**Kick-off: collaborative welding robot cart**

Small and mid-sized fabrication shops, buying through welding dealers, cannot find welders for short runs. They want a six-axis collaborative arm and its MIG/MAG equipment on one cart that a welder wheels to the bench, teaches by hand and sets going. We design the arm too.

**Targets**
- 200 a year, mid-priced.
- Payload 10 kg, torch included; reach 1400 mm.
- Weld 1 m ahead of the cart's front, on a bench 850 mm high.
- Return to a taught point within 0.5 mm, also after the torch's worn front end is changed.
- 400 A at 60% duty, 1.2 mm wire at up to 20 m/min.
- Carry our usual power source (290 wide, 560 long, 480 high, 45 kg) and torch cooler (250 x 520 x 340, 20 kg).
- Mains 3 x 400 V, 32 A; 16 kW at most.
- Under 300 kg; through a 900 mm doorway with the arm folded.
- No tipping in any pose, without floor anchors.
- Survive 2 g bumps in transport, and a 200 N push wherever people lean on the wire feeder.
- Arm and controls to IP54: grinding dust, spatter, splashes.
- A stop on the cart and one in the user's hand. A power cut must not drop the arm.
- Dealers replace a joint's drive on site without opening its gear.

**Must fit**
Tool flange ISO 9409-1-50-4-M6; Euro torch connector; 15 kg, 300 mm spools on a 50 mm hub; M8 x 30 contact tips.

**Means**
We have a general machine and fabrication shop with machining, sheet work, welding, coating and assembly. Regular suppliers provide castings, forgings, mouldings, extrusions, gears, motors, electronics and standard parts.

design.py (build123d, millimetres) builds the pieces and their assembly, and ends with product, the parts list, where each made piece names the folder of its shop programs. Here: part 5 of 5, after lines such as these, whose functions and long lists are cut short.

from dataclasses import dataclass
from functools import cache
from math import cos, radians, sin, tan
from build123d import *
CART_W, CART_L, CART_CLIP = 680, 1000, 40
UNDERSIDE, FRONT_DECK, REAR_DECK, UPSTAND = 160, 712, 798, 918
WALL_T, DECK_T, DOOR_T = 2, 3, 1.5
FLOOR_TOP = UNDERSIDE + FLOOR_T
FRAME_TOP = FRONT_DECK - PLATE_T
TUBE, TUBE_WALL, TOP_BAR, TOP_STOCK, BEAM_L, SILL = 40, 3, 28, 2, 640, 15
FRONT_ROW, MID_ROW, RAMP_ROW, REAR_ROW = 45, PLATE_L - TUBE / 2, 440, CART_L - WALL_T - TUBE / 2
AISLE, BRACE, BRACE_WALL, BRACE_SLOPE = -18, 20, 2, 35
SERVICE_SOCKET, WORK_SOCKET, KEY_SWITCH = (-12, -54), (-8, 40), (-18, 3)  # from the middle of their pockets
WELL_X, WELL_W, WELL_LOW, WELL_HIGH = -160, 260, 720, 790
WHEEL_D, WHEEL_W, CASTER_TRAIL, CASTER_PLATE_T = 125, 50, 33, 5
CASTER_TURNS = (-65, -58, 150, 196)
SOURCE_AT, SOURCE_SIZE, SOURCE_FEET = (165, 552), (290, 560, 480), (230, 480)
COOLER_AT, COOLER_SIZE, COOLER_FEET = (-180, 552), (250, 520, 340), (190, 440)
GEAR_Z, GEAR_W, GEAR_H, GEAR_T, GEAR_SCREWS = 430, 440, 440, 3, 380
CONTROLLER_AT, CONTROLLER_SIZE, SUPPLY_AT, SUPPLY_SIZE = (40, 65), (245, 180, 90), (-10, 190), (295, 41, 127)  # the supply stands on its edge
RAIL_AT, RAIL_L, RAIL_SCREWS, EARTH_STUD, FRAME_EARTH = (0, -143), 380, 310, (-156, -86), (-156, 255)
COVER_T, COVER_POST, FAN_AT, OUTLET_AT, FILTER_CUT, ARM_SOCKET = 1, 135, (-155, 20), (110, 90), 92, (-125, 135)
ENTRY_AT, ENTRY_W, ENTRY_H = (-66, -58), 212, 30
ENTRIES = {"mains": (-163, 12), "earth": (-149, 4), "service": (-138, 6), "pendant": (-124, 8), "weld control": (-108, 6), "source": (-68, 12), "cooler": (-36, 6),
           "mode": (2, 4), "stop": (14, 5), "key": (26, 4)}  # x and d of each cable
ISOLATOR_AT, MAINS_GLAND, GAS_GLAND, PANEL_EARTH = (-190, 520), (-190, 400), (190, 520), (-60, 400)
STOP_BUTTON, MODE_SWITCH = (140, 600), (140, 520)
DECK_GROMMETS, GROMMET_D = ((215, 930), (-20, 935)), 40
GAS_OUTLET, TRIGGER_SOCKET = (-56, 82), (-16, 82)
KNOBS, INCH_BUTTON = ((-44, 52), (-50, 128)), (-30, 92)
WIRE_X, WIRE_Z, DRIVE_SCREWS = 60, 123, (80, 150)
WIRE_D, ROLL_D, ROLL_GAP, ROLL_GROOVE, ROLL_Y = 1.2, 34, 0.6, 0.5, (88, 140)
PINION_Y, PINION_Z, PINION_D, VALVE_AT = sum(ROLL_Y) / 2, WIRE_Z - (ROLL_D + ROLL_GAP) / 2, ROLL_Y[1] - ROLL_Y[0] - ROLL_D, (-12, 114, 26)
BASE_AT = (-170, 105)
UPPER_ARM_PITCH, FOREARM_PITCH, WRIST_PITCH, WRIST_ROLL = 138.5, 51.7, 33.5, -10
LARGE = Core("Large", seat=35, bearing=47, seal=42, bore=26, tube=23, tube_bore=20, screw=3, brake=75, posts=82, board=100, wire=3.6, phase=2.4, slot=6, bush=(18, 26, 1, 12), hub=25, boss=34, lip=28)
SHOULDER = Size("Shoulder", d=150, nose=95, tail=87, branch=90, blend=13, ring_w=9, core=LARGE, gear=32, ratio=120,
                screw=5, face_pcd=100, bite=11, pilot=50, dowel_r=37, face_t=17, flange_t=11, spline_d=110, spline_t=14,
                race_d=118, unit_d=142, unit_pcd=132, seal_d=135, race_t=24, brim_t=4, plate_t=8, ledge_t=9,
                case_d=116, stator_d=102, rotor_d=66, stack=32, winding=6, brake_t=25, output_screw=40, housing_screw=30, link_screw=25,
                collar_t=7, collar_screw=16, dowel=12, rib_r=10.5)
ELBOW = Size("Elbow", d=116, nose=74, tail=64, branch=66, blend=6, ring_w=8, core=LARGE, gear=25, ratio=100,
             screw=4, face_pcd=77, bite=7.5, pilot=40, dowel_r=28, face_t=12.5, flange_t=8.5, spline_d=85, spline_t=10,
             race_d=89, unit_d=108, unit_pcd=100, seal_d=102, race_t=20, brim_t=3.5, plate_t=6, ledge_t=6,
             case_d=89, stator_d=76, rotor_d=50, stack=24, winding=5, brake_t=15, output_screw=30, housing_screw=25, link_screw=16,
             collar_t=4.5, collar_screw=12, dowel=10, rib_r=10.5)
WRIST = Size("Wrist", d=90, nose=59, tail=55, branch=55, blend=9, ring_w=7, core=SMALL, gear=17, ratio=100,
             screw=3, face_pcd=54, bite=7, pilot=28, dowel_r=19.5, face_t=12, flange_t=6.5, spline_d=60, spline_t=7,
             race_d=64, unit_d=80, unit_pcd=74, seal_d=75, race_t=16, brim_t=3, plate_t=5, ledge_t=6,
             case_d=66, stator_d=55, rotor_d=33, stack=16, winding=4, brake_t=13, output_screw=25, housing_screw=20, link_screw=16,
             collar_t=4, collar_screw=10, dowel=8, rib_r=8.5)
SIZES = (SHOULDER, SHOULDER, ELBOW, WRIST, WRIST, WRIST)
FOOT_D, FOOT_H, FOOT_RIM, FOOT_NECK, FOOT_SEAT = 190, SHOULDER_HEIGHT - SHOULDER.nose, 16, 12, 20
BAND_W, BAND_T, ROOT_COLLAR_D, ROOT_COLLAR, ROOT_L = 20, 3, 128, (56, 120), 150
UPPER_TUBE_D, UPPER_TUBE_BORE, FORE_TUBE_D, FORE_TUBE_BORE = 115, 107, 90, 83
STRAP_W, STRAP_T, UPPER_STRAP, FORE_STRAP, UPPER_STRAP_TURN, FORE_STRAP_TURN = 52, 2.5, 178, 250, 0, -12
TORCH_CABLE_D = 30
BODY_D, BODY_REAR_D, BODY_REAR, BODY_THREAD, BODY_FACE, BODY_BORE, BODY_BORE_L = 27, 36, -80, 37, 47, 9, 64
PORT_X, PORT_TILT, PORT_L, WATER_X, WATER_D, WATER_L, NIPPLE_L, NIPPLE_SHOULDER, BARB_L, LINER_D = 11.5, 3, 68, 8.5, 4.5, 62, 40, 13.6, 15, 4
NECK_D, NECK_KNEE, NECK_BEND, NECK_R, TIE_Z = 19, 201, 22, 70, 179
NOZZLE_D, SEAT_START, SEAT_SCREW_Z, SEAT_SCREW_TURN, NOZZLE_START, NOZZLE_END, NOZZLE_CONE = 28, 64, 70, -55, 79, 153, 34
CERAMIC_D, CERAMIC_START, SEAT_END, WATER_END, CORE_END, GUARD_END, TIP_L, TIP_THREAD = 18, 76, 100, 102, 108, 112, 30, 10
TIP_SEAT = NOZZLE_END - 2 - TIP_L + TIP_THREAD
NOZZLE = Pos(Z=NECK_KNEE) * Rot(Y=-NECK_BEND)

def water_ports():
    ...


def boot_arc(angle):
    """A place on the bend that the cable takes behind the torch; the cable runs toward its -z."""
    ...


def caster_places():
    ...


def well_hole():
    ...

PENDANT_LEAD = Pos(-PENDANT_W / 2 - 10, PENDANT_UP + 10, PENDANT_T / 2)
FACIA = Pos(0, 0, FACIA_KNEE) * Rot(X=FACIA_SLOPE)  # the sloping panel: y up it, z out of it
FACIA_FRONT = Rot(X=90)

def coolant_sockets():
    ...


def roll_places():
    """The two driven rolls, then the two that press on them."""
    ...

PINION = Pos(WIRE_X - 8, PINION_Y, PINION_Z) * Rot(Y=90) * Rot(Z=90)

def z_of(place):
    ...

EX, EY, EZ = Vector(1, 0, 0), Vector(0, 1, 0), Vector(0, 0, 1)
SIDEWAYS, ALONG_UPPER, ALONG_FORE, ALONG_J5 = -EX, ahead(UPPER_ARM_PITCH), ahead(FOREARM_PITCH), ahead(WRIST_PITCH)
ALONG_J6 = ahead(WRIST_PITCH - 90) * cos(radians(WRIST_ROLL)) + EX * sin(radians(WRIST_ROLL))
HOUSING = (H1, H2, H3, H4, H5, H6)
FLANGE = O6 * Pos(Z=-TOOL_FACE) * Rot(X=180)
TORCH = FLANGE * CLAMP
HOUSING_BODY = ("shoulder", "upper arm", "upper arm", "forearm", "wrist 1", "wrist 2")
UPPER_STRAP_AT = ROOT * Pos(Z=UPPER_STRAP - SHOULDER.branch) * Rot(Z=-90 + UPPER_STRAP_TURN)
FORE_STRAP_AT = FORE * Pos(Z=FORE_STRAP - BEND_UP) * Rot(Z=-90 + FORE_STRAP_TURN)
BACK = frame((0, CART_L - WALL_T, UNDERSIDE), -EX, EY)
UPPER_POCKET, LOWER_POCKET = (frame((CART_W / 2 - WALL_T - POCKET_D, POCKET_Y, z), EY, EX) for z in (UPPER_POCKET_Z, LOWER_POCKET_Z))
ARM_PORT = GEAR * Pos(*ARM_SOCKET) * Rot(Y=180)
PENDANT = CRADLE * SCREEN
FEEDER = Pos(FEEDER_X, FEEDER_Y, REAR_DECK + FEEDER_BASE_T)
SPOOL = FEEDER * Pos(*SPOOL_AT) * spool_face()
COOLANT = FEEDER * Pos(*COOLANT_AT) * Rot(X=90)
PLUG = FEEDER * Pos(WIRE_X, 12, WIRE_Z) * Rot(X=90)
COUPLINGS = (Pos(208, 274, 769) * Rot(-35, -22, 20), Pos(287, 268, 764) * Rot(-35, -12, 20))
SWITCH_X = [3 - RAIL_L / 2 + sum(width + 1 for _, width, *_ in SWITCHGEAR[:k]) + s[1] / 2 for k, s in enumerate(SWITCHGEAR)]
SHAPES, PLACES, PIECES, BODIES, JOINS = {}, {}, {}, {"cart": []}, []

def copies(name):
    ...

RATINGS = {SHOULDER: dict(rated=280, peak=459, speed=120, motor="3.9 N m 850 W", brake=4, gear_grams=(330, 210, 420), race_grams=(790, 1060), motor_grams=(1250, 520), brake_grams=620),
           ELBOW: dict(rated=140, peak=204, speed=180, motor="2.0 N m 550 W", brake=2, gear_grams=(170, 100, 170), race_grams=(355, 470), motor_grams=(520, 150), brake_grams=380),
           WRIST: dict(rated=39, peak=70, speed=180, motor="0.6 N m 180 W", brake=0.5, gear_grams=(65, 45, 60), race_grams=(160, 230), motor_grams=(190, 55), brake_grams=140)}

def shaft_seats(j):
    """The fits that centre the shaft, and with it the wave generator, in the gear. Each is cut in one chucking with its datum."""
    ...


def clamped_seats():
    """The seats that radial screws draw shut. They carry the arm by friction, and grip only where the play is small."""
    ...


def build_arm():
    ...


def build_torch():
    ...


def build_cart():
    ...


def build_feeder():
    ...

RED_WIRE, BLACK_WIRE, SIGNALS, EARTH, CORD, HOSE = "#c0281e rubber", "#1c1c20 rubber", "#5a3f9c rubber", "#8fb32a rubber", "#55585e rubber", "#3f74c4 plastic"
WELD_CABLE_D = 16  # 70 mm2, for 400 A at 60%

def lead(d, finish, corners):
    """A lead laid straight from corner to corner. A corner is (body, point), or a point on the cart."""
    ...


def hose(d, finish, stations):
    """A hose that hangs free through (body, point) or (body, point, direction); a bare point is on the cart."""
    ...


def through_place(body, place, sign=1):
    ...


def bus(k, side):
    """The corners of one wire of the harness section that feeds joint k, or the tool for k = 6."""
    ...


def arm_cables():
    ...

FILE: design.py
def cart_cables():
    face = MID_ROW - TUBE / 2 - GEAR_T
    rail, entry, near, far = GEAR_Z + RAIL_AT[1], GEAR_Z + ENTRY_AT[1], MID_ROW + 4, MID_ROW + 36  # near: between the posts; far: behind them
    top, upper, lower, shoulder = rail + 42, rail + 32, rail - 32, face - 48
    block, main, power, control, relay, chopper, first, second, breaker = SWITCH_X
    (cx, cz), (px, pz), (ax, az), (ex, ez), (fx, fz) = ((x, GEAR_Z + z) for x, z in (CONTROLLER_AT, SUPPLY_AT, ARM_SOCKET, EARTH_STUD, FAN_AT))
    c_low, c_left, c_right, p_end = cz - CONTROLLER_SIZE[1] / 2, cx - CONTROLLER_SIZE[0] / 2, cx + CONTROLLER_SIZE[0] / 2, px + SUPPLY_SIZE[0] / 2
    source = lambda k, out=0: (SOURCE_AT[0] - 90 + 60 * k, SOURCE_AT[1] + SOURCE_SIZE[1] / 2 + 16 + out, FLOOR_TOP + SOURCE_SIZE[2] - 70)
    cooler = lambda k, out=0: (COOLER_AT[0] - 90 + 60 * k, COOLER_AT[1] + COOLER_SIZE[1] / 2 + 16 + out, FLOOR_TOP + COOLER_SIZE[2] - 70)
    behind = lambda at, depth: (BACK * Pos(*at, WALL_T - depth)).position
    pocket = lambda place, spot, depth=16: (place * Pos(-spot[0], spot[1], DOOR_T - depth)).position
    isolator, gland, panel_stud = behind(ISOLATOR_AT, 40), behind(MAINS_GLAND, 0), behind(PANEL_EARTH, 12)
    key, work, service = pocket(LOWER_POCKET, KEY_SWITCH), pocket(LOWER_POCKET, WORK_SOCKET) - EX * WELD_CABLE_D / 2, pocket(UPPER_POCKET, SERVICE_SOCKET)
    stop, mode = ((40 - CART_W / 2, *spot) for spot in (STOP_BUTTON, MODE_SWITCH))
    well, plug = (Pos(X=WELL_X) * well_hole()).position, (ARM_PORT * Pos(Z=62)).position
    source_front, pendant, pins, over_cover = SOURCE_AT[1] - SOURCE_SIZE[1] / 2, (PENDANT * PENDANT_LEAD).position - EY * 9, face - 10, FRAME_TOP - TOP_BAR - 10
    link = lambda a, b, z, d=LARGE.wire, finish=RED_WIRE, out=27: lead(d, finish, [(a, shoulder, z), (a, shoulder - out, z), (b, shoulder - out, z), (b, shoulder, z)])

    def entering(name, finish, start, turn, *onward):
        """From a terminal at (y, z), out through the cable entry to the y where it turns; None stands for the entry's x. A start of three numbers lies on the controller's end."""
        x, d = ENTRIES[name]
        inside = [start, (x, *start[1:])] if len(start) == 3 else [(x, *start)]
        return lead(d, finish, [*inside, (x, start[-2], entry), (x, turn, entry), *([x if v is None else v for v in p] for p in onward)])

    def from_supply(d, finish, x, out, *onward):
        """From the supply's terminals, so far out from the plate, and down the duct beside the controller."""
        return lead(d, finish, [(p_end, face - out, pz), (x, face - out, pz), *onward])

    duct = c_right + 10
    return [
        lead(14, BLACK_WIRE, [(-260, 1110, 7), (-60, 1110, 7), (gland.X, 1110, 330), (gland.X, 1110, gland.Z), (gland.X, 885, gland.Z), (gland.X, 885, isolator.Z), isolator]),
        entering("mains", BLACK_WIRE, (face - 40, top), far, (None, far, 540), (None, 690, 590), (AISLE, 800, 630), (AISLE, isolator.Y + 12, isolator.Z), isolator - EX * 11 + EY * 12),
        *(link(a + x, b + x, z + x / 2, 4.5, CORD, 22) for a, b, z in ((block, main, upper), (main, power, lower)) for x in (-11, 0, 11)),
        link(block, control, lower, 4, CORD, 45),
        entering("source", BLACK_WIRE, (face - 40, top), far, (None, far, 540), (None, 900, source(0)[2]), source(0, 52), source(0)),
        entering("cooler", CORD, (face - 26, top), 300, (-44, 350, entry), (-44, 880, entry), (cooler(0)[0], 880, entry), cooler(0, 52), cooler(0)),
        lead(4, EARTH, [(ex, face - 20, top), (ex, face - 20, ez), (ex, face - 3, ez)]),
        lead(4, EARTH, [(ex, face + 12, ez), (*FRAME_EARTH, ez), (*FRAME_EARTH, FLOOR_TOP + 3)]),
        entering("earth", EARTH, (face - 40, top), far + 14, (None, far + 14, 230), (AISLE + 26, far + 14, 230), (AISLE + 26, 930, 230), (panel_stud.X, 930, panel_stud.Z), panel_stud),
        from_supply(6, CORD, duct + 12, 112, (duct + 12, face - 112, entry + 10), (control + 8, face - 112, entry + 10), (control + 8, face - 112, upper), (control + 8, shoulder, upper)),
        from_supply(LARGE.wire, RED_WIRE, duct, 38, (duct, face - 38, top)),
        from_supply(LARGE.wire, BLACK_WIRE, duct, 24, (duct, face - 24, top + 26), (chopper, face - 24, top + 26), (chopper, face - 24, top)),
        from_supply(2, RED_WIRE, duct, 52, (duct, face - 52, top + 32), (relay + 18, face - 52, top + 32), (relay + 18, face - 52, rail + 23)),
        from_supply(5, CORD, duct + 12, 70, (duct + 12, face - 70, cz + 40), (c_right, face - 70, cz + 40)),
        from_supply(LARGE.wire, BLACK_WIRE, duct, 98, (duct, face - 98, az + 6), (ax, face - 98, az + 6), (ax, pins, az + 6)),
        link(breaker, second, lower), link(second, first, upper), link(first - 10, chopper, lower),
        lead(LARGE.wire, RED_WIRE, [(first, shoulder, lower), (first, face - 104, lower), (first, face - 104, az - 6), (ax, face - 104, az - 6), (ax, pins, az - 6)]),
        lead(LARGE.wire, SIGNALS, [(c_left, face - 40, az), (ax + 6, face - 40, az), (ax + 6, pins, az)]),
        lead(3, CORD, [(relay - 16, face - 72, rail + 16), (relay - 16, face - 96, rail + 16), (relay - 16, face - 96, az - 40), (ax - 6, face - 96, az - 40), (ax - 6, face - 60, az), (ax - 6, pins, az)]),
        lead(12, BLACK_WIRE, [plug, plug + EY * 46, (BASE_AT[0], plug.Y + 46, over_cover), (*BASE_AT, over_cover), (*BASE_AT, FRONT_DECK + FOOT_SEAT)]),
        *(lead(LARGE.wire, finish, bus(0, side)) for side, finish in ((-1, BLACK_WIRE), (0, RED_WIRE), (1, SIGNALS))),
        lead(3, CORD, [(fx + FILTER_CUT / 2, face - 100, fz), (c_left - 14, face - 100, fz), (c_left - 14, face - 75, fz), (c_left, face - 75, fz)]),
        *(lead(4, CORD, [(relay + x, face - 62, c_low), (relay + x, face - 62, rail + 23)]) for x in (-5, 5)),
        *(link(relay + x, coil, upper + z, 2, CORD, out) for x, coil, z, out in ((-12, power + 18, 6, 10), (12, first - 14, 6, 10), (12, second - 14, -6, 14))),
        entering("stop", CORD, (face - 21, top), near, (None, near, 300), (-150, near, 300), (-172, far - 10, 300), (-260, far - 10, 300), (-260, far - 10, stop[2]), (-260, *stop[1:]), stop),
        entering("mode", CORD, (face - 21, top), near, (None, near, 315), (-150, near, 315), (-172, far - 10, 315), (-245, far - 10, 315), (-245, far - 10, mode[2]), (-245, *mode[1:]), mode),
        entering("key", CORD, (face - 21, top), near, (None, near, key.Z), (140, near, key.Z), (165, far, key.Z), (245, far, key.Z), (245, key.Y, key.Z), key),
        entering("service", CORD, (c_left, face - 30, cz - 10), near, (None, near, 500), (135, near, 500), (165, far, 500), (240, far, 500), (240, service.Y, service.Z), service),
        entering("weld control", CORD, (c_left, face - 30, cz - 70), near, (None, near, 450), (60, near, 450), (60, source_front, 450)),
        entering("pendant", CORD, (c_left, face - 30, cz - 40), far, (None, far, 470), (-95, far + 20, 540), (-95, far + 30, 600), (well.X, well.Y, 650), well + EZ * 18),
        # The rest of the pendant's 5 m lies coiled in the well
        hose(8, CORD, [("cart", well + EZ * 18, EZ), (-85, 312, 760), (-135, 318, 735), (-200, 316, 720), (-252, 296, 718), (-220, 272, 718), (-150, 275, 718), (-118, 298, 722), (-160, 322, 745), (-225, 322, 778),
                       (-280, 322, 802), (-316, 350, 808), ("cart", pendant, EY)]),
        lead(WELD_CABLE_D, BLACK_WIRE, [(work.X, source_front, 470), (work.X, work.Y, 470), work]),
        lead(4, CORD, [cooler(3), cooler(3, 30), (AISLE + 20, cooler(3, 30)[1], cooler(3)[2]), (AISLE + 20, 800, cooler(3)[2]), (SOURCE_AT[0] - SOURCE_SIZE[0] / 2, 800, cooler(3)[2])]),
    ], source, cooler, behind(GAS_GLAND, 0)


def feeder_cables(source, cooler, gas):
    (gx, gy), (wx, wy) = DECK_GROMMETS
    at = lambda *p: (FEEDER * Pos(*p)).position
    boss = lambda z, way: ("cart", (PLUG * Pos(0, 33, z)).position, way)
    rising = lambda x, y: [("cart", (x, y, REAR_DECK - 25), EZ), ("cart", (x, y, REAR_DECK + 5), EZ)]
    outlet, sockets = FEEDER * FACIA_FRONT * Pos(*GAS_OUTLET), [COOLANT * p * Pos(Z=-22) for p in coolant_sockets()]
    vx, vy, vz = VALVE_AT
    controls = [lead(1.5, finish, [*((FEEDER * FACIA * Pos(x + side, y, z)).position for z in (-14, -30)), at(x + side + 16, 100 + 12 * k, 138)])
                for k, (x, y) in enumerate((*KNOBS, INCH_BUTTON)) for side, finish in ((-1.2, BLACK_WIRE), (1.2, RED_WIRE))]
    return [
        *controls,
        lead(3, CORD, [at(TRIGGER_SOCKET[0], 14, TRIGGER_SOCKET[1]), at(TRIGGER_SOCKET[0], 91, TRIGGER_SOCKET[1])]),
        hose(6, HOSE, [("cart", at(GAS_OUTLET[0], 14, GAS_OUTLET[1]), EY), ("cart", at(vx, vy - 30, vz), EY)]),
        lead(3, CORD, [at(vx, vy, vz + 30), at(vx, vy, PINION_Z - 32)]),
        hose(WIRE_D, "copper", [("cart", at(WIRE_X, y, WIRE_Z), -EY) for y in (204, -2)]),
        hose(WELD_CABLE_D, BLACK_WIRE, [("cart", source(3), EY), (gx + 25, gy + 5, 630), *rising(gx + 8, gy - 4), (241, 937, 853), (290, 937, 876), (332, 908, 870), (338, 842, 847), (305, 790, 839), (272, 715, 838), ("cart", at(WIRE_X - 15, 174, 90), -EY)]),
        hose(8, BLACK_WIRE, [("cart", source(1), EY), (150, 905, 610), *rising(gx - 9, gy - 5), (228, 885, 850), (262, 812, 858), (294, 758, 876), (305, 710, 903), (297, 672, 932), (278, 638, 951), ("cart", at(WIRE_X - 15, 175, 152), -EY)]),
        hose(10, HOSE, [("cart", (gas.X, gas.Y + 90, gas.Z - 150), EZ), ("cart", gas + EY * 30, -EY), ("cart", gas - EY * 20, -EY), (-120, 905, 690), (130, 935, 700), *rising(gx - 3, gy + 10), (250, 952, 878), (318, 930, 900),
                        (322, 860, 878), (298, 775, 860), (250, 700, 852), (222, 630, 840), ("cart", at(vx, vy + 30, vz), -EY)]),
        *(hose(10, HOSE, [("cart", cooler(k + 1), EY), (cooler(k + 1)[0] + 25, 895, 490), *rising(wx - 12 * k + 6, wy), (-70 - 10 * k, 900 - 15 * k, 868), (-235 + 20 * k, 825, 874 - 12 * k), (-235 + 20 * k, 660, 856 - 12 * k),
                          (-130, 600 + 16 * k, 846), (-45, 622 + 16 * k, 846), ("cart", (20 + 20 * k, 650 + 20 * k, 848), EX), through_place("cart", socket)]) for k, socket in enumerate(sockets)),
        hose(7, HOSE, [boss(134, (-0.5, -0.1, 0.85)), (215, 285, 1014), (160, 275, 1031), (98, 270, 1002), (68, 275, 942), (89, 290, 876), (149, 298, 820), *(through_place("return coupling", COUPLINGS[0] * Pos(Z=z), -1) for z in (0, -14))]),
        hose(7, HOSE, [boss(102, (0.6, 0.1, 0.8)), (345, 350, 994), (396, 335, 988), (416, 305, 953), (377, 275, 914), (310, 278, 868), (274, 290, 821), *(through_place("supply coupling", COUPLINGS[1] * Pos(Z=z), -1) for z in (0, -14))]),
        hose(6, HOSE, [boss(118, (0.3, 0, 0.95)), (278, 330, 995), (245, 332, 1016), (193, 325, 1025), (129, 320, 1008), (103, 322, 961), (114, 330, 915), (146, 362, 887), through_place("cart", outlet * Pos(Z=26), -1)]),
    ]


def torch_cable():
    """Current, wire liner, gas, water and trigger in one sleeve, from the feeder's plug to the torch."""
    strap = lambda body, place, d: [through_place(body, place * Pos((d + TORCH_CABLE_D) / 2 + 0.2, 0, z)) for z in (-STRAP_W / 2, STRAP_W / 2)]
    return hose(TORCH_CABLE_D, "#1c1c20 fabric", [
        through_place("cart", PLUG * Pos(Z=150)), through_place("cart", PLUG * Pos(Z=212)), (247, 142, 901), (158, 108, 846), (35, 151, 790), (-105, 205, 756), (-241, 232, 752), (-319, 226, 795), (-353, 231, 864),
        *strap("upper arm", UPPER_STRAP_AT, ROOT_COLLAR_D), *(("upper arm", p) for p in ((-348, 395, 1012), (-325, 525, 1036), (-275, 690, 1080), (-228, 790, 1158))),
        *(("forearm", p) for p in ((-182, 808, 1280), (-162, 738, 1392), (-178, 625, 1485))), *strap("forearm", FORE_STRAP_AT, FORE_TUBE_D), ("forearm", (-232, 450, 1670)), ("forearm", (-302, 407, 1718)),
        ("wrist 1", (-368, 365, 1785)), ("wrist 2", (-412, 290, 1890)), ("tool", (-402, 200, 1975)),
        *(through_place("tool", TORCH * boot_arc(angle)) for angle in (90, 60, 30, 0)), through_place("tool", TORCH * Pos(Z=BODY_REAR - NIPPLE_L))])


def cables():
    wiring, *ends = cart_cables()
    tip = TORCH * NOZZLE * Pos(Z=NOZZLE_END - 4)
    welding_wire = hose(WIRE_D, "copper", [through_place("tool", tip), through_place("tool", tip * Pos(Z=17))])
    run, cable_end = NECK_R * tan(radians(NECK_BEND / 2)), BODY_REAR - NIPPLE_L
    liner = hose(LINER_D, "steel", [through_place("tool", TORCH * p) for p in (Pos(Z=cable_end), Pos(Z=NECK_KNEE - run), NOZZLE * Pos(Z=run), NOZZLE * Pos(Z=TIP_SEAT - TIP_THREAD))])
    water = [hose(8, HOSE, [through_place("tool", TORCH * port * Pos(Z=BARB_L - 8)), through_place("tool", TORCH * Pos(side * (PORT_X - 1), 0, cable_end), -1)]) for side, port in zip((-1, 1), water_ports())]
    return [torch_cable(), liner, welding_wire, *water, *arm_cables(), *wiring, *feeder_cables(*ends)]


if __name__ == "__main__":
    cart_steps, closing_steps = build_cart()
    feeder_steps = build_feeder()
    arm_steps, drives = build_arm()
    torch_steps = build_torch()

    assembly = Compound(children=[
        *copies("Floor"),  # Floor
        *copies("Cross beam"),  # Cross beam
        *copies("Beam cap"),  # Beam cap
        *copies("Front post"),  # Front post
        *copies("Mid post"),  # Mid post
        *copies("Rear post"),  # Rear post
        *copies("Top beam"),  # Top beam
        *copies("Top tie"),  # Top tie
        *copies("Spine"),  # Spine
        *copies("Brace"),  # Brace
        *copies("Door sill"),  # Door sill
        *copies("Left wall"),  # Left wall
        *copies("Right wall"),  # Right wall
        *copies("Front rail"),  # Front rail
        *copies("Upper pocket"),  # Upper pocket
        *copies("Lower pocket"),  # Lower pocket
        *copies("Deck"),  # Deck
        *copies("Ramp well"),  # Ramp well
        *copies("Well cheek"),  # Well cheek
        *copies("Rivet nut"),  # Rivet nut
        *copies("Caster plate"),  # Caster plate
        *copies("Caster fork"),  # Caster fork
        *copies("Caster wheel"),  # Caster wheel
        *copies("Hexagon bolt, thread lock"),  # Hexagon bolt, thread lock
        *copies("Nut"),  # Nut
        *copies("Service socket"),  # Service socket
        *copies("Panel nut M22"),  # Panel nut M22
        *copies("Work socket"),  # Work socket
        *copies("Key switch"),  # Key switch
        *copies("Emergency stop button"),  # Emergency stop button
        *copies("Mode switch"),  # Mode switch
        *copies("Gear plate"),  # Gear plate
        *copies("Robot controller"),  # Robot controller
        *copies("Unit screw, thread lock"),  # Unit screw, thread lock
        *copies("Power supply"),  # Power supply
        *copies("DIN rail"),  # DIN rail
        *copies("Sheet screw, thread lock"),  # Sheet screw, thread lock
        *copies("Small nut"),  # Small nut
        *copies("Earth stud"),  # Earth stud
        *copies("Terminal block"),  # Terminal block
        *copies("Main breaker"),  # Main breaker
        *copies("Source contactor"),  # Source contactor
        *copies("Control breaker"),  # Control breaker
        *copies("Safety relay"),  # Safety relay
        *copies("Brake chopper"),  # Brake chopper
        *copies("Contactor"),  # Contactor
        *copies("Arm breaker"),  # Arm breaker
        *copies("Cable entry"),  # Cable entry
        *copies("Arm socket"),  # Arm socket
        *copies("Cover standoff, thread lock"),  # Cover standoff, thread lock
        *copies("Gear cover"),  # Gear cover
        *copies("Filter fan"),  # Filter fan
        *copies("Outlet filter"),  # Outlet filter
        *copies("Cover screw, thread lock"),  # Cover screw, thread lock
        *copies("Arm plug"),  # Arm plug
        *copies("Welding source"),  # Welding source
        *copies("Unit bolt, thread lock"),  # Unit bolt, thread lock
        *copies("Torch cooler"),  # Torch cooler
        *copies("Arm plate"),  # Arm plate
        *copies("Plate screw, thread lock"),  # Plate screw, thread lock
        *copies("Grommet"),  # Grommet
        *copies("Hose tray"),  # Hose tray
        *copies("Pendant cradle"),  # Pendant cradle
        *copies("Cradle stay"),  # Cradle stay
        *copies("Cradle hook"),  # Cradle hook
        *copies("Teach pendant"),  # Teach pendant
        *copies("Pendant emergency stop button"),  # Pendant emergency stop button
        *copies("Enabling switch"),  # Enabling switch
        *copies("Pendant gland"),  # Pendant gland
        *copies("Panel nut M16"),  # Panel nut M16
        *copies("Front door"),  # Front door
        *copies("Door stud"),  # Door stud
        *copies("Front door buffer"),  # Front door buffer
        *copies("Side door buffer"),  # Side door buffer
        *copies("Door latch"),  # Door latch
        *copies("Left door"),  # Left door
        *copies("Right door"),  # Right door
        *copies("Rear panel"),  # Rear panel
        *copies("Main isolator"),  # Main isolator
        *copies("Cable gland"),  # Cable gland
        *copies("Panel nut M25"),  # Panel nut M25
        *copies("Panel screw, thread lock"),  # Panel screw, thread lock
        *copies("Feeder base"),  # Feeder base
        *copies("Feeder side"),  # Feeder side
        *copies("Feeder rim"),  # Feeder rim
        *copies("Window rim"),  # Window rim
        *copies("Feeder facia"),  # Feeder facia
        *copies("Feeder handle"),  # Feeder handle
        *copies("Cross bar"),  # Cross bar
        *copies("Spool post"),  # Spool post
        *copies("Coolant bracket"),  # Coolant bracket
        *copies("Feed motor"),  # Feed motor
        *copies("Drive plate"),  # Drive plate
        *copies("Feed pinion"),  # Feed pinion
        *copies("Feed roll"),  # Feed roll
        *copies("Gas valve"),  # Gas valve
        *copies("Torch socket"),  # Torch socket
        *copies("Pressure knob"),  # Pressure knob
        *copies("Spool axle"),  # Spool axle
        *copies("Spool hub"),  # Spool hub
        *copies("Feeder dial"),  # Feeder dial
        *copies("Panel nut M12"),  # Panel nut M12
        *copies("Inch button"),  # Inch button
        *copies("Gas outlet"),  # Gas outlet
        *copies("Trigger socket"),  # Trigger socket
        *copies("Drive screw, thread lock"),  # Drive screw, thread lock
        *copies("Hub bolt, thread lock"),  # Hub bolt, thread lock
        *copies("Coolant socket"),  # Coolant socket
        *copies("Torch plug"),  # Torch plug
        *copies("Return coupling"),  # Return coupling
        *copies("Supply coupling"),  # Supply coupling
        *copies("Shoulder dowel"),  # Shoulder dowel
        *copies("Shoulder output flange"),  # Shoulder output flange
        *copies("Shoulder cable tube"),  # Shoulder cable tube
        *copies("Large cable bush"),  # Large cable bush
        *copies("Large V-ring"),  # Large V-ring
        *copies("Shoulder circular spline"),  # Shoulder circular spline
        *copies("Shoulder output seal"),  # Shoulder output seal
        *copies("Shoulder output bearing inner ring"),  # Shoulder output bearing inner ring
        *copies("Shoulder output bearing outer ring"),  # Shoulder output bearing outer ring
        *copies("Shoulder output screw, thread lock"),  # Shoulder output screw, thread lock
        *copies("Shoulder flexspline"),  # Shoulder flexspline
        *copies("Shoulder wave generator"),  # Shoulder wave generator
        *copies("Shoulder motor case"),  # Shoulder motor case
        *copies("Large shaft seal"),  # Large shaft seal
        *copies("Large motor bearing inner ring"),  # Large motor bearing inner ring
        *copies("Large motor bearing outer ring"),  # Large motor bearing outer ring
        *copies("Large bearing shim"),  # Large bearing shim
        *copies("Shoulder stator"),  # Shoulder stator
        *copies("Shoulder rotor"),  # Shoulder rotor
        *copies("Shoulder motor shaft"),  # Shoulder motor shaft
        *copies("Shoulder rear plate"),  # Shoulder rear plate
        *copies("Large rear plate screw, thread lock"),  # Large rear plate screw, thread lock
        *copies("Shoulder brake"),  # Shoulder brake
        *copies("Shoulder brake disc"),  # Shoulder brake disc
        *copies("Shoulder brake screw, thread lock"),  # Shoulder brake screw, thread lock
        *copies("Large case screw, thread lock"),  # Large case screw, thread lock
        *copies("Shoulder collar screw, thread lock"),  # Shoulder collar screw, thread lock
        *copies("Base housing"),  # Base housing
        *copies("Shoulder housing"),  # Shoulder housing
        *copies("Shoulder housing screw, thread lock"),  # Shoulder housing screw, thread lock
        *copies("Shoulder standoff"),  # Shoulder standoff
        *copies("Large motor encoder ring"),  # Large motor encoder ring
        *copies("Large encoder head"),  # Large encoder head
        *copies("Large spacer"),  # Large spacer
        *copies("Large output encoder ring"),  # Large output encoder ring
        *copies("Large drive board"),  # Large drive board
        *copies("Large board screw, thread lock"),  # Large board screw, thread lock
        *copies("Shoulder cap gasket"),  # Shoulder cap gasket
        *copies("Shoulder cap"),  # Shoulder cap
        *copies("Shoulder cap ring"),  # Shoulder cap ring
        *copies("Cap screw, thread lock"),  # Cap screw, thread lock
        *copies("Elbow dowel"),  # Elbow dowel
        *copies("Elbow output flange"),  # Elbow output flange
        *copies("Elbow cable tube"),  # Elbow cable tube
        *copies("Elbow circular spline"),  # Elbow circular spline
        *copies("Elbow output seal"),  # Elbow output seal
        *copies("Elbow output bearing inner ring"),  # Elbow output bearing inner ring
        *copies("Elbow output bearing outer ring"),  # Elbow output bearing outer ring
        *copies("Elbow output screw, thread lock"),  # Elbow output screw, thread lock
        *copies("Elbow flexspline"),  # Elbow flexspline
        *copies("Elbow wave generator"),  # Elbow wave generator
        *copies("Elbow motor case"),  # Elbow motor case
        *copies("Elbow stator"),  # Elbow stator
        *copies("Elbow rotor"),  # Elbow rotor
        *copies("Elbow motor shaft"),  # Elbow motor shaft
        *copies("Elbow rear plate"),  # Elbow rear plate
        *copies("Elbow brake"),  # Elbow brake
        *copies("Elbow brake disc"),  # Elbow brake disc
        *copies("Elbow brake screw, thread lock"),  # Elbow brake screw, thread lock
        *copies("Elbow collar screw, thread lock"),  # Elbow collar screw, thread lock
        *copies("Elbow housing"),  # Elbow housing
        *copies("Elbow housing screw, thread lock"),  # Elbow housing screw, thread lock
        *copies("Elbow standoff"),  # Elbow standoff
        *copies("Elbow cap gasket"),  # Elbow cap gasket
        *copies("Elbow cap"),  # Elbow cap
        *copies("Elbow cap ring"),  # Elbow cap ring
        *copies("Wrist dowel"),  # Wrist dowel
        *copies("Wrist output flange"),  # Wrist output flange
        *copies("Wrist cable tube"),  # Wrist cable tube
        *copies("Small cable bush"),  # Small cable bush
        *copies("Small V-ring"),  # Small V-ring
        *copies("Wrist circular spline"),  # Wrist circular spline
        *copies("Wrist output seal"),  # Wrist output seal
        *copies("Wrist output bearing inner ring"),  # Wrist output bearing inner ring
        *copies("Wrist output bearing outer ring"),  # Wrist output bearing outer ring
        *copies("Wrist output screw, thread lock"),  # Wrist output screw, thread lock
        *copies("Wrist flexspline"),  # Wrist flexspline
        *copies("Wrist wave generator"),  # Wrist wave generator
        *copies("Wrist motor case"),  # Wrist motor case
        *copies("Small shaft seal"),  # Small shaft seal
        *copies("Small motor bearing inner ring"),  # Small motor bearing inner ring
        *copies("Small motor bearing outer ring"),  # Small motor bearing outer ring
        *copies("Small bearing shim"),  # Small bearing shim
        *copies("Wrist stator"),  # Wrist stator
        *copies("Wrist rotor"),  # Wrist rotor
        *copies("Wrist motor shaft"),  # Wrist motor shaft
        *copies("Wrist rear plate"),  # Wrist rear plate
        *copies("Small rear plate screw, thread lock"),  # Small rear plate screw, thread lock
        *copies("Wrist brake"),  # Wrist brake
        *copies("Wrist brake disc"),  # Wrist brake disc
        *copies("Wrist brake screw, thread lock"),  # Wrist brake screw, thread lock
        *copies("Small case screw, thread lock"),  # Small case screw, thread lock
        *copies("Wrist collar screw, thread lock"),  # Wrist collar screw, thread lock
        *copies("Wrist housing"),  # Wrist housing
        *copies("Outer wrist housing"),  # Outer wrist housing
        *copies("Wrist housing screw, thread lock"),  # Wrist housing screw, thread lock
        *copies("Wrist standoff"),  # Wrist standoff
        *copies("Small motor encoder ring"),  # Small motor encoder ring
        *copies("Small encoder head"),  # Small encoder head
        *copies("Small spacer"),  # Small spacer
        *copies("Small output encoder ring"),  # Small output encoder ring
        *copies("Small drive board"),  # Small drive board
        *copies("Small board screw, thread lock"),  # Small board screw, thread lock
        *copies("Wrist cap gasket"),  # Wrist cap gasket
        *copies("Wrist cap"),  # Wrist cap
        *copies("Wrist cap ring"),  # Wrist cap ring
        *copies("Foot"),  # Foot
        *copies("Foot dowel"),  # Foot dowel
        *copies("Foot bolt, thread lock"),  # Foot bolt, thread lock
        *copies("Root ring"),  # Root ring
        *copies("Shoulder link screw, thread lock"),  # Shoulder link screw, thread lock
        *copies("Root cone"),  # Root cone
        *copies("Root screw, thread lock"),  # Root screw, thread lock
        *copies("Sealing band"),  # Sealing band
        *copies("Upper arm tube"),  # Upper arm tube
        *copies("Elbow tube end"),  # Elbow tube end
        *copies("Elbow link screw, thread lock"),  # Elbow link screw, thread lock
        *copies("Tube pin"),  # Tube pin
        *copies("Elbow bend"),  # Elbow bend
        *copies("Forearm tube"),  # Forearm tube
        *copies("Wrist tube end"),  # Wrist tube end
        *copies("Wrist link screw, thread lock"),  # Wrist link screw, thread lock
        *copies("Forearm screw, thread lock"),  # Forearm screw, thread lock
        *copies("Tool body"),  # Tool body
        *copies("Light ring"),  # Light ring
        *copies("Teach button"),  # Teach button
        *copies("Tool socket"),  # Tool socket
        *copies("Tool board"),  # Tool board
        *copies("Tool flange"),  # Tool flange
        *copies("Flange screw, thread lock"),  # Flange screw, thread lock
        *copies("Flange dowel"),  # Flange dowel
        *copies("Torch adapter"),  # Torch adapter
        *copies("Adapter screw, thread lock"),  # Adapter screw, thread lock
        *copies("Torch bracket"),  # Torch bracket
        *copies("Bracket dowel"),  # Bracket dowel
        *copies("Bracket screw, thread lock"),  # Bracket screw, thread lock
        *copies("Torch clamp"),  # Torch clamp
        *copies("Tongue screw, thread lock"),  # Tongue screw, thread lock
        *copies("Clamp screw, thread lock"),  # Clamp screw, thread lock
        *copies("Torch body"),  # Torch body
        *copies("Insulating sleeve"),  # Insulating sleeve
        *copies("Torch collar"),  # Torch collar
        *copies("Collar dowel"),  # Collar dowel
        *copies("Neck dowel"),  # Neck dowel
        *copies("Water O-ring"),  # Water O-ring
        *copies("Gas O-ring"),  # Gas O-ring
        *copies("Water nipple"),  # Water nipple
        *copies("Cable nipple"),  # Cable nipple
        *copies("Torch handle"),  # Torch handle
        *copies("Handle screw"),  # Handle screw
        *copies("Cable boot"),  # Cable boot
        *copies("Gas tube"),  # Gas tube
        *copies("Water divider"),  # Water divider
        *copies("Neck conductor"),  # Neck conductor
        *copies("Neck plug"),  # Neck plug
        *copies("Tip holder"),  # Tip holder
        *copies("Torch nut"),  # Torch nut
        *copies("Neck bush"),  # Neck bush
        *copies("Neck sleeving"),  # Neck sleeving
        *copies("Torch neck"),  # Torch neck
        *copies("Neck ferrule"),  # Neck ferrule
        *copies("Nozzle insulator"),  # Nozzle insulator
        *copies("Nozzle seat"),  # Nozzle seat
        *copies("Seat screw"),  # Seat screw
        *copies("Spatter guard"),  # Spatter guard
        *copies("Contact tip"),  # Contact tip
        *copies("Gas nozzle"),  # Gas nozzle
        *copies("Cable tie"),  # Cable tie
        *copies("Upper arm strap"),  # Upper arm strap
        *copies("Forearm strap"),  # Forearm strap
    ])

    POSE = (0, 90 - UPPER_ARM_PITCH, UPPER_ARM_PITCH - FOREARM_PITCH, FOREARM_PITCH - WRIST_PITCH, -90 - WRIST_ROLL, 0)
    LIMIT = (175, 175, 160, 175, 175, 175)
    AXES = (EZ, EX, EX, EX, -ALONG_J5, ALONG_J6)
    CHAIN = ("cart", "shoulder", "upper arm", "forearm", "wrist 1", "wrist 2", "tool")
    NAMES = ("base", "shoulder", "elbow", "wrist 1", "wrist 2", "wrist 3")
    SWIVELS = [place * Rot(Z=turn) for place, turn in zip(caster_places(), CASTER_TURNS)]

    product = {
        "name": "Collaborative welding robot cart with a six-axis arm",
        "yearly": 200,
        "pieces": PIECES,
        "bodies": BODIES,
        "joins": JOINS,
        "joints": [
            *({"name": NAMES[k], "type": "hinge", "on": CHAIN[k], "moves": CHAIN[k + 1], "at": HOUSING[k].position, "axis": AXES[k], "range": [-LIMIT[k] - POSE[k], LIMIT[k] - POSE[k]]} for k in range(6)),
            *({"name": f"{NAMES[k]} rotor", "type": "hinge", "on": HOUSING_BODY[k], "moves": f"J{k + 1} rotor", "at": HOUSING[k].position, "axis": AXES[k]} for k in range(6)),
            *({"name": f"swivel {k + 1}", "type": "hinge", "on": "cart", "moves": f"fork {k + 1}", "at": p.position, "axis": EZ, "holds_by": [f"Caster plate-{k + 1}", f"Caster fork-{k + 1}"]} for k, p in enumerate(SWIVELS)),
            *({"name": f"wheel {k + 1}", "type": "hinge", "on": f"fork {k + 1}", "moves": f"wheel {k + 1}", "at": (p * Pos(CASTER_TRAIL, 0, WHEEL_D / 2 - UNDERSIDE)).position, "axis": Plane(p).y_dir,
               "holds_by": [f"Caster fork-{k + 1}", f"Caster wheel-{k + 1}"]} for k, p in enumerate(SWIVELS)),
            {"name": "wire feed", "type": "hinge", "on": "cart", "moves": "feed pinion", "at": (FEEDER * PINION).position, "axis": EX},
            *({"name": f"feed roll {k + 1}", "type": "hinge", "on": "cart", "moves": f"feed roll {k + 1}", "at": (FEEDER * p).position, "axis": EX} for k, p in enumerate(roll_places())),
            {"name": "spool", "type": "hinge", "on": "cart", "moves": "spool hub", "at": SPOOL.position, "axis": z_of(SPOOL), "holds_by": ["Spool axle-1", "Spool hub-1"]},
            # The two couplings hang free on their hoses, and are plugged into the coolant sockets for welding
            *({"name": f"{flow} hose", "type": "hinge", "on": "cart", "moves": f"{flow} coupling", "at": p.position, "axis": z_of(p), "slack": True} for flow, p in zip(("return", "supply"), COUPLINGS)),
        ],
        # The flexspline stands with the housing, so the circular spline follows the wave generator at ratio + 1.
        "couples": [*({"follows": f"{NAMES[k]} rotor", "drive": NAMES[k], "ratio": (j.ratio + 1) * (-1 if j is SHOULDER else 1), "between": drives[k]["gear"], "unit": True} for k, j in enumerate(SIZES)),
                    *({"follows": f"feed roll {k}", "drive": "wire feed", "ratio": -PINION_D / ROLL_D, "between": [f"Feed roll-{k}", "Feed pinion-1"], "unit": True} for k in (1, 2)),
                    *({"follows": f"feed roll {k + 2}", "drive": f"feed roll {k}", "ratio": -1, "between": [f"Feed roll-{k + 2}", f"Feed roll-{k}"], "unit": True} for k in (1, 2))],

        "drives": [*({"joint": NAMES[k], "by": drives[k]["motor"], "brake": True, **{word: RATINGS[j][word] for word in ("rated", "peak", "speed")}} for k, j in enumerate(SIZES)),
                   {"joint": "wire feed", "by": ["Feed motor-1", "Feed pinion-1"], "rated": 1.75, "peak": 4.3, "speed": 2400}],
        # The torch counts in the payload. With it alone the shoulder holds about 195 N m at full reach; with all 10 kg about 300, which is over its lasting torque and well under its peak.
        "tools": [{"on": "Tool flange-1", "at": FLANGE.position, "payload_kg": 10}],
        # Rails: 3 x 400 V 32 A mains, through the isolator, the C32 breaker and the source contactor to the welding source; 230 V 16 A through the C16 breaker to cooler and supply.
        # 48 V 42 A from the supply to the controller, which has its own fuse, and through the electronic 20 A breaker and two contactors in series to the arm's socket;
        # the chopper burns what the arm feeds back. The motors' plates add up to 2790 W, but the fastest lift of the payload draws about 1800 W for under a second.
        # The harness is 2.5 mm2 to the last board: it bears the supply's 42 A for 45 s, and the breaker opens in 3.
        # 24 V 2 A from the controller to relay, coils, filter fan and pendant.
        # Frame, gear plate and rear panel have earth studs, and the cover is earthed through its steel standoffs. The doors lift off and carry nothing electric, so they have none.
        # Each joint's drive board takes 48 V, 0 V, CAN and two safe lines from the board before, makes 12 V and 3.3 V, and drives its motor (three phase wires; 30 A peak
        # on the large board, 10 A on the small), switches its brake (24 V by pulses) and reads both encoders (one lead each).
        # The tool board reads the teach button and the tool socket's two inputs, feeds the light ring, and makes and switches that socket's 24 V.
        # The two channels of both stop buttons, the enabling switch, the mode switch and the key reset go to the safety relay; the pendant's are wired through its socket on the controller to a lead of their own.
        # Two safe lines (48 V, 3 mA each, fused) run from the supply, ahead of the contactors, through the relay's first pair of contacts to every drive board. Each holds one switch in the gate drivers' supply
        # and one in the brake's lead. If either falls, torque is off and the brakes fall in, whatever the chips do and however long a falling arm keeps the bus up.
        # A stop button opens the safe lines and, by the second pair of contacts, both contactors of the arm and that of the source, so that arc, wire feed and gas end too. Only that needs the key reset.
        # In teach the safe lines are closed only while the enabling switch is held half way; the contactors stay in, and the controller keeps to 250 mm/s. In automatic the enabling switch is muted.
        # A second lead tells the controller the mode and the relay's state.
        # The source feeds the wire drive (24 V 4 A) and its gas valve, and reads the cooler's flow switch.
        # Welding current runs from the source through feeder, torch cable, body, plug, conductor, tip holder and tip, and comes back by the user's work lead to the work socket.
        # Collar, nut, ferrule, outer tube, nozzle seat and nozzle are dead: phenolic, PTFE and alumina lie between them and all that is live.
        # Water runs through the cable and the body, up one side of the neck's conductor to the tip holder, and back down the other. It cools the nozzle through seat and insulator.
        "cables": cables(),
        "order": [*cart_steps, *feeder_steps, *arm_steps, *torch_steps, *closing_steps],
        "show": [
            {"move": {"base": 25, "shoulder": 62, "elbow": 8, "wrist 1": -35, "wrist 2": 10}, "seconds": 1.8},
            {"move": {"base": -12, "shoulder": 62, "elbow": 8, "wrist 1": -35, "wrist 2": 10, "wrist 3": 95, "wire feed": -1440, "spool": -90}, "seconds": 2, "steady": True},
            {"move": {"base": -12, "shoulder": 45, "elbow": 15, "wrist 1": -20, "wrist 2": -15, "wrist 3": -85}, "seconds": 1.2},
            {"move": {name: 0 for name in NAMES}, "seconds": 1.5},
        ],
        "tolerances": {**{name: entry for j in (SHOULDER, ELBOW, WRIST) for name, entry in shaft_seats(j).items()}, **clamped_seats(),
                       "together": [["Upper arm tube", "Root cone"], ["Upper arm tube", "Elbow tube end"], ["Forearm tube", "Elbow bend"], ["Forearm tube", "Wrist tube end"]]},
        "spec": {
            "grams": 250000,
            "volts": 400, "watts": 16000,
            "mates": [["Tool flange-1", "PCD 50"], ["Foot-1", "PCD 170"]],
            "flows": [{"of": "gas", "bar": 0.5, "in": (TORCH * Pos(Z=BODY_REAR - NIPPLE_L + 2)).position, "out": (TORCH * NOZZLE * Pos(5.5, 0, NOZZLE_END - 3)).position, "bore": 1.5},
                      {"of": "water", "bar": 3.5, **{mouth: (TORCH * p * Pos(Z=BARB_L - 2)).position for mouth, p in zip(("in", "out"), water_ports())}, "bore": 2.5}],
        },
    }
